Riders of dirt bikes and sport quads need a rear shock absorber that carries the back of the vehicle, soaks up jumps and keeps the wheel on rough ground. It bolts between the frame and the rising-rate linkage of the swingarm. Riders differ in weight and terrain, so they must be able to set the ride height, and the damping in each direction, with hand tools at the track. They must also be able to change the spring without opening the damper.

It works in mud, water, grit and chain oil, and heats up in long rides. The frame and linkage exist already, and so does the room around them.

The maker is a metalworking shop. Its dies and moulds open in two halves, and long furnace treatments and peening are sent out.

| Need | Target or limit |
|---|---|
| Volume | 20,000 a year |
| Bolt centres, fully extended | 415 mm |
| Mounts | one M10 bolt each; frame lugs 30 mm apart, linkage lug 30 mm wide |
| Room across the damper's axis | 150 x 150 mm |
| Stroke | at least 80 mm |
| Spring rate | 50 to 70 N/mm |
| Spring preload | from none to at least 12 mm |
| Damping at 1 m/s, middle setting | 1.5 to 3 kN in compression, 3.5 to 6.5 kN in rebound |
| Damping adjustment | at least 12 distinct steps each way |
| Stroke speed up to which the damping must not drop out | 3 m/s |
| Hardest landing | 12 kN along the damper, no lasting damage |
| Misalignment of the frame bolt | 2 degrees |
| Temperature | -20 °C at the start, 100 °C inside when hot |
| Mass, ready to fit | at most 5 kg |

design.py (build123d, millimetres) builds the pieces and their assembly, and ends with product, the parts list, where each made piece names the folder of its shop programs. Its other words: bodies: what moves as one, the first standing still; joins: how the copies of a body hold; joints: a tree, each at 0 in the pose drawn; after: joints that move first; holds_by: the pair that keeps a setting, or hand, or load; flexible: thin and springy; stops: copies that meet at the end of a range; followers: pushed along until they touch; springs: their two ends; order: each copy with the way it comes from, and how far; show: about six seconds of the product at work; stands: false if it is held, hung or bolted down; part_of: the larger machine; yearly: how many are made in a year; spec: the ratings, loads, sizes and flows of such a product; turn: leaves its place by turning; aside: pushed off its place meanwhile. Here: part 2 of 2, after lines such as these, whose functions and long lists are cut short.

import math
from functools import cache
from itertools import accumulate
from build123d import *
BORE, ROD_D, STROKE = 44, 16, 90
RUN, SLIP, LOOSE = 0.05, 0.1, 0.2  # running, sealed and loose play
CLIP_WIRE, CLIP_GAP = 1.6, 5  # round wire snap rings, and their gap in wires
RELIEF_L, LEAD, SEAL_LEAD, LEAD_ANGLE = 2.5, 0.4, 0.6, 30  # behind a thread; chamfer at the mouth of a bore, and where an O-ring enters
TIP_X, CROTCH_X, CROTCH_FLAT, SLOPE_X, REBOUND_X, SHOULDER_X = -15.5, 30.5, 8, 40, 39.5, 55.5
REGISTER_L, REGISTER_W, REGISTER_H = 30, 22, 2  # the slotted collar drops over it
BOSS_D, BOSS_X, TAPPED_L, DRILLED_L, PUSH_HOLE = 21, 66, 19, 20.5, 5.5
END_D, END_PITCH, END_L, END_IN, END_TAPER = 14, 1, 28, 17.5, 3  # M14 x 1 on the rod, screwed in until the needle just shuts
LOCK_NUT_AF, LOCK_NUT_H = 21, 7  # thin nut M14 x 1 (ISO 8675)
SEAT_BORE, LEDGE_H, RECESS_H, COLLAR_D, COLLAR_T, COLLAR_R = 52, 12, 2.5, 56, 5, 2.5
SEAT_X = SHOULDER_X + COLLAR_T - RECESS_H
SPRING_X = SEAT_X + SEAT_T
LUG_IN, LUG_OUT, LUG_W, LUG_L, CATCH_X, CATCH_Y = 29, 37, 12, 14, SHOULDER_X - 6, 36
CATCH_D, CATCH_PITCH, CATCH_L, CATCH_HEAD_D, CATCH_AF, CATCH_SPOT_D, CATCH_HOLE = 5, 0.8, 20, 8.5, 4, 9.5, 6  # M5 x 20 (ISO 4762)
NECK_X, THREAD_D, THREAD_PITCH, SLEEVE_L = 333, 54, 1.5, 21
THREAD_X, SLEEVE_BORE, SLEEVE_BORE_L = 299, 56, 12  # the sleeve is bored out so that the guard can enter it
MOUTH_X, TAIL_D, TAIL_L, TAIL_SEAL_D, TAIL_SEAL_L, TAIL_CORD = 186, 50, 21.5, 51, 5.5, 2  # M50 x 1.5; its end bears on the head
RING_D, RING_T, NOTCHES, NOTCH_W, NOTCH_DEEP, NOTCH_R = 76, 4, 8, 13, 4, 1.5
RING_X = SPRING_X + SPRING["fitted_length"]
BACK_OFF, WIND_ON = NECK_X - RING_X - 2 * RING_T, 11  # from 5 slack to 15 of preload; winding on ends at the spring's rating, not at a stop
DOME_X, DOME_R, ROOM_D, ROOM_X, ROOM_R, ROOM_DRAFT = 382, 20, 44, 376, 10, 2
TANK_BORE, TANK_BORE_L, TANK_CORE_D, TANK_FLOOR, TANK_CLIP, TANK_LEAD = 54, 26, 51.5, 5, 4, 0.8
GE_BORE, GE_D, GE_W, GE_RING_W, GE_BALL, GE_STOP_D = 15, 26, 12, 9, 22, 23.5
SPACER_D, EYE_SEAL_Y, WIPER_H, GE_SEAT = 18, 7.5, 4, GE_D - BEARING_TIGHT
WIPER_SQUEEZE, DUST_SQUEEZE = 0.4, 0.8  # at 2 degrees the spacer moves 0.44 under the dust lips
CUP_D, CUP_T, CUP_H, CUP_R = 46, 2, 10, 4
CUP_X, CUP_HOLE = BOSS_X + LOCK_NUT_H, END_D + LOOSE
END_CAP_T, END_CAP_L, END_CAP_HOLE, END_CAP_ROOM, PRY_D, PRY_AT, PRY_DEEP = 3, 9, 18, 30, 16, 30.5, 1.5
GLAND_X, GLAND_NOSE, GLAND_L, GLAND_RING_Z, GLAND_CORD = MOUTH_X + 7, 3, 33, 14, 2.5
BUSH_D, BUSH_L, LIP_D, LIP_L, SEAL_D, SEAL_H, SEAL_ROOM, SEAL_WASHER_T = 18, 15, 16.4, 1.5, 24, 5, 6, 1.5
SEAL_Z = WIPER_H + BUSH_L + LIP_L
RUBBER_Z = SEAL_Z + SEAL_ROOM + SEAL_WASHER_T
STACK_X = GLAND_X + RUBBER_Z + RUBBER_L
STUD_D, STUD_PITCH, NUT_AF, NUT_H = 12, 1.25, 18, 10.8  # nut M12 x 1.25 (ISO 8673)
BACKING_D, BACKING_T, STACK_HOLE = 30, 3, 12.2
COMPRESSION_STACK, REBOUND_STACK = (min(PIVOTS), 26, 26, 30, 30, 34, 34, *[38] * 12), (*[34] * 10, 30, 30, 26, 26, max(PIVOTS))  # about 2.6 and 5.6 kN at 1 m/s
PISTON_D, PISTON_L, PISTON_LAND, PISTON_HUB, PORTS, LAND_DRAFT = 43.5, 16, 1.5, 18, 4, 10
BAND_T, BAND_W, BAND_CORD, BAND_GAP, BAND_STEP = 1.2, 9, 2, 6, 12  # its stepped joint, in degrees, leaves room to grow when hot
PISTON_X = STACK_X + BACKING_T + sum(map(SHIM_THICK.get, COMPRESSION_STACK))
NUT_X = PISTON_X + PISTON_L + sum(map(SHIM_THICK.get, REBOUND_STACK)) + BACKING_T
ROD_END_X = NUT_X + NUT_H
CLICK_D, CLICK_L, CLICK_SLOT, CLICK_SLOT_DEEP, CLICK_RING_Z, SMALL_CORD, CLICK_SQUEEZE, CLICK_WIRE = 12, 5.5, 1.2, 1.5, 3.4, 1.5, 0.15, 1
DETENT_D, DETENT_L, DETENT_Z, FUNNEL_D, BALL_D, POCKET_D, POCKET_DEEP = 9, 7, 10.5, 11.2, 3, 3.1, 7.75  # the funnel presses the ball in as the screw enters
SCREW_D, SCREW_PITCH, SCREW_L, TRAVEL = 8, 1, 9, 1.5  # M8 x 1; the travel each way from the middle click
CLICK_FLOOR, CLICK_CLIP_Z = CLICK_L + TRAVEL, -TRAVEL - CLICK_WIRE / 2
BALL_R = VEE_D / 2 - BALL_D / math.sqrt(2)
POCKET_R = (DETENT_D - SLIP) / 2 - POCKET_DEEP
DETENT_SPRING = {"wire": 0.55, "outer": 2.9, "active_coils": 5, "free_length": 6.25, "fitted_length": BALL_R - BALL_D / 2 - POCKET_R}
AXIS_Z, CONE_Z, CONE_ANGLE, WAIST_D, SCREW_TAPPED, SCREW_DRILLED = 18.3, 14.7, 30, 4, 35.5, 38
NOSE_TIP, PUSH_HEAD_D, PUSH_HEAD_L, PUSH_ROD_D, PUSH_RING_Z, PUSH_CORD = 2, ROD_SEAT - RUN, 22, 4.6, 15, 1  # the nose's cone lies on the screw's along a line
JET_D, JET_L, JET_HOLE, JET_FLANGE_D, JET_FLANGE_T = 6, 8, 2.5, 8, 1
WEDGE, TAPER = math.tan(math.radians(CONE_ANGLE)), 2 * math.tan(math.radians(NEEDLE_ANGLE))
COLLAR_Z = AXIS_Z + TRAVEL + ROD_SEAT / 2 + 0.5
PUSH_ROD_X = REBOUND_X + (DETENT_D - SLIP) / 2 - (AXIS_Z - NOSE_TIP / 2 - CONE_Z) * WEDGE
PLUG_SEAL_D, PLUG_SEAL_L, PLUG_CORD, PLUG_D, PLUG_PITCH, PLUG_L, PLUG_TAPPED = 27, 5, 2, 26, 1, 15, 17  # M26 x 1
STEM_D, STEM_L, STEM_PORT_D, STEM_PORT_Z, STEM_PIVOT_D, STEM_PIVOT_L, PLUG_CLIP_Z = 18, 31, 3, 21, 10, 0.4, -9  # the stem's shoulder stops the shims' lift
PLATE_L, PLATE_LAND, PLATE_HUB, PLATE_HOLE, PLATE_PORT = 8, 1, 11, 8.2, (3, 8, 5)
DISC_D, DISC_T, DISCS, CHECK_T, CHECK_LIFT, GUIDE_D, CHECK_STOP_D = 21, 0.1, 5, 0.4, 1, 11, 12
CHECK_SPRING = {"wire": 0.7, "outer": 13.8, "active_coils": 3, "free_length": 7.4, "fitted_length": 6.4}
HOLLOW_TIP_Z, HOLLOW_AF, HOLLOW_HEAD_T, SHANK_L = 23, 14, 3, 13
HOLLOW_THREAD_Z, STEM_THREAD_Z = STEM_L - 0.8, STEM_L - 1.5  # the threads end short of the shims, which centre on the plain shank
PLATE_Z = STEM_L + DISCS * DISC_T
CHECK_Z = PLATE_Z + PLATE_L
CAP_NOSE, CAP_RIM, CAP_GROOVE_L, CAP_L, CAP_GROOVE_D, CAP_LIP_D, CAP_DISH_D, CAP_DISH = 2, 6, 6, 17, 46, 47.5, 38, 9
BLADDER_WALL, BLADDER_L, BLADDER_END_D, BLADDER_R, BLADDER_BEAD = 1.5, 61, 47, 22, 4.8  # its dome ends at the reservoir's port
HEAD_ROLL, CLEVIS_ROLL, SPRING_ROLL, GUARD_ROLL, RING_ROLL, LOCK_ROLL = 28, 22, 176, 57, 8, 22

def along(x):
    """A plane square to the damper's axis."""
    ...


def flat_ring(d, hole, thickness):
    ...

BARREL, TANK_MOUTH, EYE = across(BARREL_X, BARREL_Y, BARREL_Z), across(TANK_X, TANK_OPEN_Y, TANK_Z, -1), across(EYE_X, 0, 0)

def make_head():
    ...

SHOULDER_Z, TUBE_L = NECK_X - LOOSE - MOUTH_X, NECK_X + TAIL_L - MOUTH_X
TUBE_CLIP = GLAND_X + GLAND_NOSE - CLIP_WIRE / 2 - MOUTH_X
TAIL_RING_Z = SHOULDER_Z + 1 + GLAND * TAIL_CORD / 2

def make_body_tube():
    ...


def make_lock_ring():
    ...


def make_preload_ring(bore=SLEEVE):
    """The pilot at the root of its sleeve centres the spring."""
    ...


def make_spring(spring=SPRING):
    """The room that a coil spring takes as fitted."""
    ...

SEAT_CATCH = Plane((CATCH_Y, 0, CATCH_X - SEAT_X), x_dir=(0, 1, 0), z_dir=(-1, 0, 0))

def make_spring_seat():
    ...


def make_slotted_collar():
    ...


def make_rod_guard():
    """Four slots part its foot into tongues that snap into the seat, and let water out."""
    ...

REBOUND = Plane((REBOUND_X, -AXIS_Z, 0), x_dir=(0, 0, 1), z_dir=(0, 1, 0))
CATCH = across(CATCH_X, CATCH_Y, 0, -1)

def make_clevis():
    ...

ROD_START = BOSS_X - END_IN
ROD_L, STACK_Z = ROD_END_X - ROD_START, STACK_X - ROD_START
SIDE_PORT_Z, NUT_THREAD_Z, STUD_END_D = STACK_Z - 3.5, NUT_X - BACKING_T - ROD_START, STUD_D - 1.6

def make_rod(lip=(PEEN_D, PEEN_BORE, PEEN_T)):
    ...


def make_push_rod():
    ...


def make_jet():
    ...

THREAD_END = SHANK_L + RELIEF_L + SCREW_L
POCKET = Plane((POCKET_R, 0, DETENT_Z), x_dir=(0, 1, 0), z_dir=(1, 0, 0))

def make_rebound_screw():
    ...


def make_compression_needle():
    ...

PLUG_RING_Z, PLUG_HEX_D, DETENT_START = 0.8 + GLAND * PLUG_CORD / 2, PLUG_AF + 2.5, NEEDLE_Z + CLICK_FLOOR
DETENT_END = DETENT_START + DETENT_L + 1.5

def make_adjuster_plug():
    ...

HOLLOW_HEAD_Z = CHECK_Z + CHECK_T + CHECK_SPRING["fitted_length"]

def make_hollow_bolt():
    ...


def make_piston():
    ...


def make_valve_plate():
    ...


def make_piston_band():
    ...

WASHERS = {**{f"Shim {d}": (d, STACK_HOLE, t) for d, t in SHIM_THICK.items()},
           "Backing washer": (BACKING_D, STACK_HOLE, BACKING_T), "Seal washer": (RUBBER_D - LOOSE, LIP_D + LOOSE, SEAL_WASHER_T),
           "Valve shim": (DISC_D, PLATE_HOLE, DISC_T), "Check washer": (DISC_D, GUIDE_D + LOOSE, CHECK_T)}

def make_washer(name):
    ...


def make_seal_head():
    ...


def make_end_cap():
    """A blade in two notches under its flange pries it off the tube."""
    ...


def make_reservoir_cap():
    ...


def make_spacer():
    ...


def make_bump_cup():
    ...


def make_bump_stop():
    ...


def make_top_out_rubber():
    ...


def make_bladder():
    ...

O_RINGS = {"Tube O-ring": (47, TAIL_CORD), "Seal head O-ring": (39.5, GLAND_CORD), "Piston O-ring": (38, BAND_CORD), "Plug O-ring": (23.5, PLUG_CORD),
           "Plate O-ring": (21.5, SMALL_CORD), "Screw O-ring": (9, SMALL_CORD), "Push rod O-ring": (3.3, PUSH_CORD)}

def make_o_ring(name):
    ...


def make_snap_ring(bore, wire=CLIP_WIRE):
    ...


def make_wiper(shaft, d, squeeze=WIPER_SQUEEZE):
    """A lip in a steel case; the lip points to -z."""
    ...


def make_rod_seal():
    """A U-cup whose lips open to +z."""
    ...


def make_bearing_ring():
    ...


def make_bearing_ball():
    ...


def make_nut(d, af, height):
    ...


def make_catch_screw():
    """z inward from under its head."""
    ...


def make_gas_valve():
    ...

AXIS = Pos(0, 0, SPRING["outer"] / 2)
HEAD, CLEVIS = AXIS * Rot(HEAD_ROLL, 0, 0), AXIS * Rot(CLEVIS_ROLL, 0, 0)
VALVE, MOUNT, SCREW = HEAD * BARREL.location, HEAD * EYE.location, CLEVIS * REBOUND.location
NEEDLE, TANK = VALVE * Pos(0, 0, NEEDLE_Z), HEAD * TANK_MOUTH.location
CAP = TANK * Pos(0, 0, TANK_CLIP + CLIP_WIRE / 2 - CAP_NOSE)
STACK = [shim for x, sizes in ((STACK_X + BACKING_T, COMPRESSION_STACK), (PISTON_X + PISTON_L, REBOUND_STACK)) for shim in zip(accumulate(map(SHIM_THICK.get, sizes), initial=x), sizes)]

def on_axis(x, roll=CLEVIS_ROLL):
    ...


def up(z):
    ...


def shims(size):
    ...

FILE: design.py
if __name__ == "__main__":
    assembly = Compound(children=[
        HEAD * make_head(),  # Head-1
        on_axis(MOUTH_X) * make_body_tube(),  # Body tube-1
        on_axis(MOUTH_X + TAIL_RING_Z) * make_o_ring("Tube O-ring"),  # Tube O-ring-1
        on_axis(RING_X, RING_ROLL) * make_preload_ring(),  # Preload ring-1
        on_axis(RING_X + RING_T, LOCK_ROLL) * make_lock_ring(),  # Lock ring-1

        on_axis(SPRING_X, SPRING_ROLL) * make_spring(),  # Spring-1
        on_axis(SEAT_X) * make_spring_seat(),  # Spring seat-1
        on_axis(SHOULDER_X) * make_slotted_collar(),  # Slotted collar-1
        CLEVIS * CATCH.location * make_catch_screw(),  # Catch screw-1
        on_axis(SEAT_X + LEDGE_H, GUARD_ROLL) * make_rod_guard(),  # Rod guard-1
        CLEVIS * make_clevis(),  # Clevis-1
        on_axis(ROD_START) * make_rod(),  # Rod-1
        on_axis(BOSS_X) * make_nut(END_D, LOCK_NUT_AF, LOCK_NUT_H),  # Lock nut-1
        on_axis(CUP_X) * make_bump_cup(),  # Bump cup-1
        on_axis(CUP_X + CUP_T) * make_bump_stop(),  # Bump stop-1

        on_axis(MOUTH_X - END_CAP_T) * make_end_cap(),  # End cap-1
        on_axis(MOUTH_X + TUBE_CLIP) * make_snap_ring(BORE),  # Tube snap ring-1
        on_axis(GLAND_X) * make_seal_head(),  # Seal head-1
        on_axis(GLAND_X + GLAND_RING_Z) * make_o_ring("Seal head O-ring"),  # Seal head O-ring-1
        on_axis(GLAND_X) * make_wiper(ROD_D, SEAL_D),  # Rod wiper-1
        on_axis(GLAND_X + WIPER_H) * flat_ring(BUSH_D, ROD_D, BUSH_L),  # Guide bush-1
        on_axis(GLAND_X + SEAL_Z) * make_rod_seal(),  # Rod seal-1
        on_axis(GLAND_X + SEAL_Z + SEAL_ROOM) * make_washer("Seal washer"),  # Seal washer-1
        on_axis(GLAND_X + RUBBER_Z) * make_top_out_rubber(),  # Top-out rubber-1
        *[on_axis(x) * make_washer("Backing washer") for x in (STACK_X, NUT_X - BACKING_T)],  # Backing washer
        *shims(14),  # Shim 14
        *shims(16),  # Shim 16
        *shims(26),  # Shim 26
        *shims(30),  # Shim 30
        *shims(34),  # Shim 34
        *shims(38),  # Shim 38
        on_axis(PISTON_X) * make_piston(),  # Piston-1
        on_axis(PISTON_X + PISTON_L / 2) * make_o_ring("Piston O-ring"),  # Piston O-ring-1
        on_axis(PISTON_X + (PISTON_L - BAND_W) / 2) * make_piston_band(),  # Piston band-1
        on_axis(NUT_X) * make_nut(STUD_D, NUT_AF, NUT_H),  # Piston nut-1
        on_axis(ROD_END_X - JET_L) * make_jet(),  # Jet-1
        on_axis(PUSH_ROD_X) * make_push_rod(),  # Push rod-1
        on_axis(PUSH_ROD_X + PUSH_RING_Z) * make_o_ring("Push rod O-ring"),  # Push rod O-ring-1
        SCREW * make_rebound_screw(),  # Rebound screw-1
        NEEDLE * make_compression_needle(),  # Compression needle-1
        *[screw * up(CLICK_RING_Z) * make_o_ring("Screw O-ring") for screw in (SCREW, NEEDLE)],  # Screw O-ring
        *[screw * POCKET.location * make_spring(DETENT_SPRING) for screw in (SCREW, NEEDLE)],  # Detent spring
        *[screw * Pos(BALL_R, 0, DETENT_Z) * Sphere(BALL_D / 2) for screw in (SCREW, NEEDLE)],  # Detent ball
        VALVE * make_adjuster_plug(),  # Adjuster plug-1
        VALVE * up(PLUG_RING_Z) * make_o_ring("Plug O-ring"),  # Plug O-ring-1
        *[screw * up(CLICK_CLIP_Z) * make_snap_ring(CLICK_D, CLICK_WIRE) for screw in (SCREW, NEEDLE)],  # Needle snap ring
        *[VALVE * up(STEM_L + k * DISC_T) * make_washer("Valve shim") for k in range(DISCS)],  # Valve shim
        VALVE * up(PLATE_Z) * make_valve_plate(),  # Valve plate-1
        VALVE * up(PLATE_Z + PLATE_L / 2) * make_o_ring("Plate O-ring"),  # Plate O-ring-1
        VALVE * up(CHECK_Z) * make_washer("Check washer"),  # Check washer-1
        VALVE * up(CHECK_Z + CHECK_T) * make_spring(CHECK_SPRING),  # Check spring-1
        VALVE * make_hollow_bolt(),  # Hollow bolt-1
        CAP * make_reservoir_cap(),  # Reservoir cap-1
        CAP * up(CAP_RIM + CAP_GROOVE_L / 2) * make_bladder(),  # Bladder-1
        CAP * up(CAP_DISH) * make_gas_valve(),  # Gas valve-1
        TANK * up(TANK_CLIP) * make_snap_ring(TANK_BORE),  # Reservoir snap ring-1
        MOUNT * make_bearing_ring(),  # Bearing ring-1
        MOUNT * make_bearing_ball(),  # Bearing ball-1
        MOUNT * up((GE_RING_W + CLIP_WIRE) / 2) * make_snap_ring(GE_D),  # Bearing snap ring-1
        *[MOUNT * Rot(flip, 0, 0) * up(-EYE_SEAL_Y - WIPER_H) * make_wiper(SPACER_D, GE_D, DUST_SQUEEZE) for flip in (0, 180)],  # Dust seal
        *[MOUNT * Rot(flip, 0, 0) * make_spacer() for flip in (180, 0)],  # Spacer
    ])


def at(place, z=0, x=0, y=0):
    return list((place * Pos(x, y, z)).position)


def way(place, z=1, x=0, y=0):
    return list((place * Pos(x, y, z)).position - place.position)


def made(name, material, finish, **more):
    return {name: {"folder": name.lower().replace(" ", "_").replace("-", "_"), "material": material, "finish": finish, **more}}


def thread(male, d, pitch, z0, z1, plane=Plane.XY):
    return {"male": male, "d": d, "pitch": pitch, "from": at(plane.location, z0), "to": at(plane.location, z1)}


def put(side, *copies, travel=60):
    return [{"put": [c if c[0] == "@" or c.split("-")[-1].isdigit() else c + "-1"], "from": side, "travel": travel} for c in copies]


def sprung(ring):
    return {"put": [ring + "-1"], "in_place": "opened"}  # it is squeezed shut, and opens into its groove

def detent(name, screw, k, housing):
    """What the two click screws have in common."""
    return {"bodies": {f"{name} ball": [f"Detent ball-{k}"]},
            "joint": {"name": f"{name} detent", "type": "slide", "on": f"{name} screw", "moves": f"{name} ball", "at": at(screw, DETENT_Z), "axis": way(screw, 0, 1), "range": [(DETENT_D - BALL_D) / 2 - BALL_R - RUN, RUN]},
            "follower": {"joint": f"{name} detent", "between": [f"Detent ball-{k}", housing], "toward": 1},
            "spring": {"copy": f"Detent spring-{k}", "from": [f"{name} screw", at(screw, DETENT_Z, POCKET_R)], "to": [f"{name} ball", at(screw, DETENT_Z, BALL_R - BALL_D / 2)]}}


DETENTS = [detent("rebound", SCREW, 1, "Clevis-1"), detent("compression", NEEDLE, 2, "Adjuster plug-1")]
SHIMS = [f"Shim {d}-{[size for _, size in STACK[:k + 1]].count(d)}" for k, (_, d) in enumerate(STACK)]
TO_HEAD, TO_CLEVIS, CLICKS, TURN = [1, 0, 0], [-1, 0, 0], 360 * TRAVEL / SCREW_PITCH, 360 / THREAD_PITCH
ALUMINIUM, BRASS, STEEL = "aluminium 6061-T6", "brass C360", "structural steel S355"

product = {  # oil fills it, and the bladder holds nitrogen at 1.1 MPa; neither is a piece
    "name": "Rear coil-over shock absorber with crosswise reservoir",
    "yearly": 20000,
    "part_of": "motorcycle rear suspension",
    "stands": False,
    "spec": {"size": [450, None, None], "grams": 4000,
             "loads": [{"on": "Clevis-1", "newtons": 12000, "way": TO_HEAD, "at": at(AXIS)}, {"in": "Body tube-1", "bar": 60}, {"in": "Head-1", "bar": 60}],
             "flows": [{"of": "oil", "bar": 60, "in": at(on_axis(STACK_X - 3.5), 0, ROD_D / 2 - 1), "out": at(on_axis(ROD_END_X)), "open": {"rebound": -CLICKS}, "shut": {"rebound": CLICKS}, "bore": 1},
                       {"of": "oil", "bar": 60, "in": at(on_axis(ROOM_X - 5)), "out": at(CAP, CAP_RIM + BLADDER_L + 12), "open": {"compression": -CLICKS}, "shut": {"compression": CLICKS}, "bore": 1}]},
    "pieces": {
        **made("Head", "aluminium A356", "#85806f aluminium", threads=[thread(False, TAIL_D, THREAD_PITCH, TAIL_SEAL_L, TAIL_L - RELIEF_L, along(NECK_X)), thread(False, PLUG_D, PLUG_PITCH, PLUG_SEAL_L, PLUG_TAPPED, BARREL)]),
        **made("Body tube", STEEL, "#8a8574 zinc steel", threads=[thread(True, THREAD_D, THREAD_PITCH, THREAD_X - MOUTH_X, SHOULDER_Z), thread(True, TAIL_D, THREAD_PITCH, SHOULDER_Z + TAIL_SEAL_L, TUBE_L)]),
        **made("Preload ring", "sintered steel", "#55523f zinc steel", threads=[thread(False, THREAD_D, THREAD_PITCH, SLEEVE_BORE_L - SLEEVE_L, RING_T)]),  # sealed with resin, plated and passivated olive
        **made("Lock ring", STEEL, "#75725f zinc steel", threads=[thread(False, THREAD_D, THREAD_PITCH, 0, RING_T)]),
        **made("Spring", "spring steel", "#e03028 paint"),
        **made("Spring seat", ALUMINIUM, "#8e8e82 aluminium", threads=[thread(False, CATCH_D, CATCH_PITCH, 0, CATCH_Y - LUG_IN - 0.5, SEAT_CATCH)]),
        **made("Slotted collar", STEEL, "zinc steel"),
        **made("Rod guard", "PP", "#26282a plastic"),
        **made("Clevis", ALUMINIUM, "#c4c6b8 aluminium", threads=[thread(False, END_D, END_PITCH, -TAPPED_L, 0, along(BOSS_X)), thread(False, SCREW_D, SCREW_PITCH, COLLAR_Z, SCREW_TAPPED, REBOUND)]),
        **made("Rod", "alloy steel 42CrMo4", "chrome", set=True, threads=[thread(True, END_D, END_PITCH, 0, END_L - END_PITCH), thread(True, STUD_D, STUD_PITCH, NUT_THREAD_Z, ROD_L)]),
        **made("Bump cup", STEEL, "zinc steel"),
        **made("Bump stop", "foam", "black rubber"),  # microcellular polyurethane
        **made("End cap", ALUMINIUM, "aluminium"),
        **made("Seal head", ALUMINIUM, "aluminium"),
        **made("Top-out rubber", "rubber NBR", "black rubber"),
        **made("Piston", "sintered steel", "blackened steel"),
        **made("Piston band", "PTFE", "#5a4632 plastic", flexible=True),  # bronze-filled
        **made("Jet", BRASS, "brass"),
        **made("Push rod", "steel C45", "steel"),
        **made("Rebound screw", BRASS, "brass", threads=[thread(True, SCREW_D, SCREW_PITCH, COLLAR_Z, COLLAR_Z + SCREW_L)]),
        **made("Compression needle", BRASS, "brass", threads=[thread(True, SCREW_D, SCREW_PITCH, THREAD_END - SCREW_L, THREAD_END)]),
        **made("Detent spring", "spring steel", "steel"),
        **made("Adjuster plug", ALUMINIUM, "#99957f aluminium", threads=[thread(True, PLUG_D, PLUG_PITCH, PLUG_SEAL_L, PLUG_L), thread(False, SCREW_D, SCREW_PITCH, DETENT_END, STEM_THREAD_Z)]),
        **made("Valve plate", "sintered steel", "blackened steel"),
        **made("Check spring", "spring steel", "steel"),
        **made("Hollow bolt", BRASS, "brass", threads=[thread(True, SCREW_D, SCREW_PITCH, HOLLOW_TIP_Z, HOLLOW_THREAD_Z)]),
        **made("Reservoir cap", ALUMINIUM, "aluminium"),
        **made("Bladder", "rubber NBR", "black rubber"),
        **made("Spacer", "stainless steel 303", "stainless steel"),
        **{name: made(name, {"Backing washer": "steel C45", "Seal washer": STEEL}.get(name, "spring steel"), "steel")[name] for name in WASHERS},
        **{name: made(name, "spring steel", "steel", flexible=True)[name] for name in ("Tube snap ring", "Reservoir snap ring", "Bearing snap ring")},
        **{name: {"bought": f"ORING {bore}x{cord}", "material": "rubber NBR"} for name, (bore, cord) in O_RINGS.items()},
        "Needle snap ring": {"bought": "round wire snap ring DIN 7993 B12, in a bore 12, wire 1", "material": "spring steel", "finish": "steel", "flexible": True},
        "Rod wiper": {"bought": "rod wiper 16 x 24 x 4, steel case", "material": "rubber NBR", "finish": "black rubber"},
        "Dust seal": {"bought": "dust seal 18 x 26 x 4, steel case, free lip 16.4", "material": "rubber CR", "finish": "black rubber"},  # chloroprene bears ozone, sun and splashes of chain oil
        "Rod seal": {"bought": "shock absorber rod seal 16 x 24 x 5, U-cup", "material": "rubber NBR", "finish": "black rubber"},
        "Guide bush": {"bought": "wrapped composite bush 16 x 18 x 15", "material": "mild steel strip with sintered bronze and PTFE lining", "finish": "tin-plated steel", "grams": 6},
        "Piston nut": {"bought": f"ISO4032 M{STUD_D}x{STUD_PITCH}"},
        "Lock nut": {"bought": f"ISO4035 M{END_D}x{END_PITCH}"},
        "Catch screw": {"bought": "hexagon socket head screw ISO 4762, M5 x 20, with nylon locking patch", "material": "steel C45", "finish": "zinc steel", "threads": [thread(True, CATCH_D, CATCH_PITCH, 0, CATCH_L)]},
        "Detent ball": {"bought": f"BALL {BALL_D}"},
        "Gas valve": {"bought": "charging valve 8V1, M8 x 1, with core, seal and cover", "material": "brass", "finish": "brass", "grams": 9, "threads": [thread(True, SCREW_D, SCREW_PITCH, 0, CAP_L - CAP_DISH)]},
        **{name: {"bought": "spherical plain bearing GE 15 C, PTFE lined", "material": "hardened steel", "finish": "steel"} for name in ("Bearing ring", "Bearing ball")},
    },
    "bodies": {
        "body": ["Head-1"],
        "rod": ["Clevis-1", "Rod-1", "Lock nut-1", "Spring seat-1", "Slotted collar-1", "Catch screw-1", "Rod guard-1", "Bump cup-1", "Bump stop-1", "Backing washer-1", "Backing washer-2", *SHIMS,
                "Piston-1", "Piston O-ring-1", "Piston band-1", "Piston nut-1", "Jet-1", "Needle snap ring-1"],
        "preload ring": ["Preload ring-1"], "lock ring": ["Lock ring-1"],
        "rebound screw": ["Rebound screw-1", "Screw O-ring-1", "Detent spring-1"], "push rod": ["Push rod-1", "Push rod O-ring-1"],
        "compression screw": ["Compression needle-1", "Screw O-ring-2", "Detent spring-2"], "check washer": ["Check washer-1"],
        "mount": ["Bearing ball-1", "Spacer-1", "Spacer-2"], **DETENTS[0]["bodies"], **DETENTS[1]["bodies"],
    },
    # Thread locker holds tube and plug in the head, and the hollow bolt
    # Gas pressure holds the seal head and the reservoir cap out against their snap rings
    "joins": [["Rod guard-1", "Spring seat-1", "snap"], ["Top-out rubber-1", "Seal head-1", "snap"], ["Bladder-1", "Reservoir cap-1", "snap"], ["Bladder-1", "Head-1", "press"],  # its bead is only squeezed
              ["Bump stop-1", "Rod-1", "press"], ["Jet-1", "Rod-1", "press"], ["Rod-1", "Piston nut-1", "stake"], ["Rod-1", "Jet-1", "stake"],
              ["End cap-1", "Body tube-1", "press"], ["Guide bush-1", "Seal head-1", "press"], ["Rod wiper-1", "Seal head-1", "press"], ["Bearing ring-1", "Head-1", "press"],
              *[[f"Dust seal-{k}", "Head-1", "press"] for k in (1, 2)], *[[f"Spacer-{k}", "Bearing ball-1", "press"] for k in (1, 2)],
              ["Tube snap ring-1", "Body tube-1", "snap"], ["Reservoir snap ring-1", "Head-1", "snap"], ["Bearing snap ring-1", "Head-1", "snap"],
              ["Needle snap ring-1", "Clevis-1", "snap"], ["Needle snap ring-2", "Adjuster plug-1", "snap"]],
    "joints": [
        {"name": "stroke", "type": "slide", "on": "body", "moves": "rod", "at": at(on_axis(GLAND_X)), "axis": TO_HEAD, "range": [0, STROKE]},
        {"name": "lock", "type": "screw", "on": "body", "moves": "lock ring", "at": at(on_axis(RING_X + RING_T)), "axis": TO_HEAD, "pitch": THREAD_PITCH, "range": [-WIND_ON * TURN, BACK_OFF * TURN],
         "after": {"preload": -WIND_ON * TURN}, "holds_by": ["Lock ring-1", "Preload ring-1"]},
        {"name": "preload", "type": "screw", "on": "body", "moves": "preload ring", "at": at(on_axis(RING_X)), "axis": TO_HEAD, "pitch": THREAD_PITCH, "range": [-WIND_ON * TURN, BACK_OFF * TURN],
         "after": {"lock": BACK_OFF * TURN}, "holds_by": ["Preload ring-1", "Lock ring-1"]},
        {"name": "rebound", "type": "screw", "on": "rod", "moves": "rebound screw", "at": at(SCREW), "axis": way(SCREW), "pitch": SCREW_PITCH, "range": [-CLICKS, CLICKS], "holds_by": ["Detent ball-1", "Clevis-1"]},
        {"name": "needle", "type": "slide", "on": "rod", "moves": "push rod", "at": at(on_axis(PUSH_ROD_X + PUSH_RING_Z)), "axis": TO_HEAD, "range": [-TRAVEL * WEDGE, TRAVEL * WEDGE], "holds_by": "load"},  # oil pressure
        {"name": "compression", "type": "screw", "on": "body", "moves": "compression screw", "at": at(NEEDLE), "axis": way(NEEDLE), "pitch": SCREW_PITCH, "range": [-CLICKS, CLICKS], "holds_by": ["Detent ball-2", "Adjuster plug-1"]},
        {"name": "check", "type": "slide", "on": "body", "moves": "check washer", "at": at(VALVE, CHECK_Z), "axis": way(VALVE), "range": [0, CHECK_LIFT]},
        {"name": "mount", "type": "ball", "on": "body", "moves": "mount", "at": at(MOUNT), "axis": way(MOUNT), "range": {"tilt": [-4, 4], "lean": [-4, 4], "turn": [-180, 180]}},
        *[d["joint"] for d in DETENTS],
    ],

    "stops": [{"joint": "stroke", "at": 0, "between": ["Backing washer-1", "Top-out rubber-1"]}, {"joint": "stroke", "at": STROKE, "between": ["Bump stop-1", "End cap-1"]},  # the foam meets at 75, and a hard landing crushes it to about 98
              {"joint": "lock", "at": BACK_OFF * TURN, "between": ["Lock ring-1", "Head-1"]},
              {"joint": "rebound", "at": CLICKS, "between": ["Rebound screw-1", "Clevis-1"]}, {"joint": "rebound", "at": -CLICKS, "between": ["Rebound screw-1", "Needle snap ring-1"]},
              {"joint": "compression", "at": CLICKS, "between": ["Compression needle-1", "Adjuster plug-1"]}, {"joint": "compression", "at": -CLICKS, "between": ["Compression needle-1", "Needle snap ring-2"]},
              {"joint": "check", "at": 0, "between": ["Check washer-1", "Valve plate-1"]}, {"joint": "check", "at": CHECK_LIFT, "between": ["Check washer-1", "Hollow bolt-1"]}],
    "followers": [{"joint": "needle", "between": ["Push rod-1", "Rebound screw-1"], "toward": -1}, *[d["follower"] for d in DETENTS]],
    "springs": [{"copy": "Spring-1", "from": ["rod", at(on_axis(SPRING_X))], "to": ["preload ring", at(on_axis(RING_X))]},
                {"copy": "Check spring-1", "from": ["check washer", at(VALVE, CHECK_Z + CHECK_T)], "to": ["body", at(VALVE, HOLLOW_HEAD_Z)]}, *[d["spring"] for d in DETENTS]],
    "order": [
        *put(TO_HEAD, "Head"),
        {"group": "bearing", "steps": [{"put": ["Bearing ring-1", "Bearing ball-1"]}]},
        *put(way(MOUNT), "@bearing"), sprung("Bearing snap ring"), *put(way(MOUNT), "Dust seal-2", "Spacer-2"), *put(way(MOUNT, -1), "Dust seal-1", "Spacer-1"),
        {"group": "tube", "steps": put(TO_HEAD, "Body tube", "Preload ring", "Lock ring", "Tube O-ring")}, *put(TO_CLEVIS, "@tube"),
        {"group": "needle", "steps": put(way(VALVE, -1), "Compression needle", "Screw O-ring-2") + put(way(VALVE, 0, 1), "Detent spring-2", "Detent ball-2")},
        {"group": "plate", "steps": put(way(VALVE), "Valve plate", "Plate O-ring")},
        {"group": "bolt", "steps": put(way(VALVE, -1), "Hollow bolt", "Check spring", "Check washer", "@plate", *[f"Valve shim-{DISCS - k}" for k in range(DISCS)])},
        {"group": "valve", "steps": put(way(VALVE), "Adjuster plug", "Plug O-ring", "@bolt") + put(way(VALVE, -1), "@needle", "Needle snap ring-2")},
        {"group": "cap", "steps": put(way(CAP, -1), "Reservoir cap", "Gas valve") + put(way(CAP), "Bladder")}, *put(way(CAP, -1), "@cap", travel=100), sprung("Reservoir snap ring"),
        {"group": "rebound screw", "steps": put(way(SCREW, -1), "Rebound screw", "Screw O-ring-1") + put(way(SCREW, 0, 1), "Detent spring-1", "Detent ball-1")},
        {"group": "push rod", "steps": put(TO_CLEVIS, "Push rod", "Push rod O-ring")},
        {"group": "seal head", "steps": put(TO_CLEVIS, "Seal head", "Guide bush", "Rod wiper") + put(TO_HEAD, "Rod seal", "Seal washer", "Top-out rubber", "Seal head O-ring")},
        {"group": "piston", "steps": put(TO_HEAD, "Piston", "Piston O-ring", "Piston band")},
        {"group": "piston rod", "steps": put(TO_HEAD, "Rod", "Jet", "Backing washer-1", *SHIMS[:len(COMPRESSION_STACK)], "@piston", *SHIMS[len(COMPRESSION_STACK):], "Backing washer-2", "Piston nut")
            + put(TO_CLEVIS, "@push rod", travel=230)},
        *put(TO_CLEVIS, "@piston rod", "@seal head", travel=200), sprung("Tube snap ring"), *put(TO_CLEVIS, "End cap", "Bump stop", "Bump cup", "Lock nut", travel=200),
        *put(way(VALVE, -1), "@valve"),  # first the damper is filled under vacuum through this bore, from which both body and reservoir are drilled
        {"group": "clevis", "steps": put(TO_HEAD, "Clevis") + put(way(SCREW, -1), "@rebound screw", "Needle snap ring-1")},
        {"group": "seat", "steps": put(TO_HEAD, "Spring seat", "Rod guard")},
        *put(TO_CLEVIS, "@clevis"), *put(TO_CLEVIS, "Spring", "@seat", travel=350),
        {"put": ["Slotted collar-1"], "path": [[REGISTER_H + LOOSE, 0, 0], way(CLEVIS, 70)],  # with the rings backed off, the slack spring lets the seat lift
         "aside": {copy: [REGISTER_H + RECESS_H + 2 * LOOSE, 0, 0] for copy in ("Spring seat-1", "Rod guard-1")}},
        *put(way(CLEVIS, 0, 0, 1), "Catch screw"),
    ],
    "show": [{"move": {"stroke": STROKE}, "seconds": 1}, {"move": {"stroke": 0}, "seconds": 1.5}, {"move": {"stroke": STROKE / 2}, "seconds": 0.6}, {"move": {"stroke": 0}, "seconds": 0.9},
             {"move": {"preload": -3 * TURN, "lock": -3 * TURN, "rebound": 180, "compression": 180}, "seconds": 1}, {"move": {"preload": 0, "lock": 0, "rebound": 0, "compression": 0}, "seconds": 1}],
}
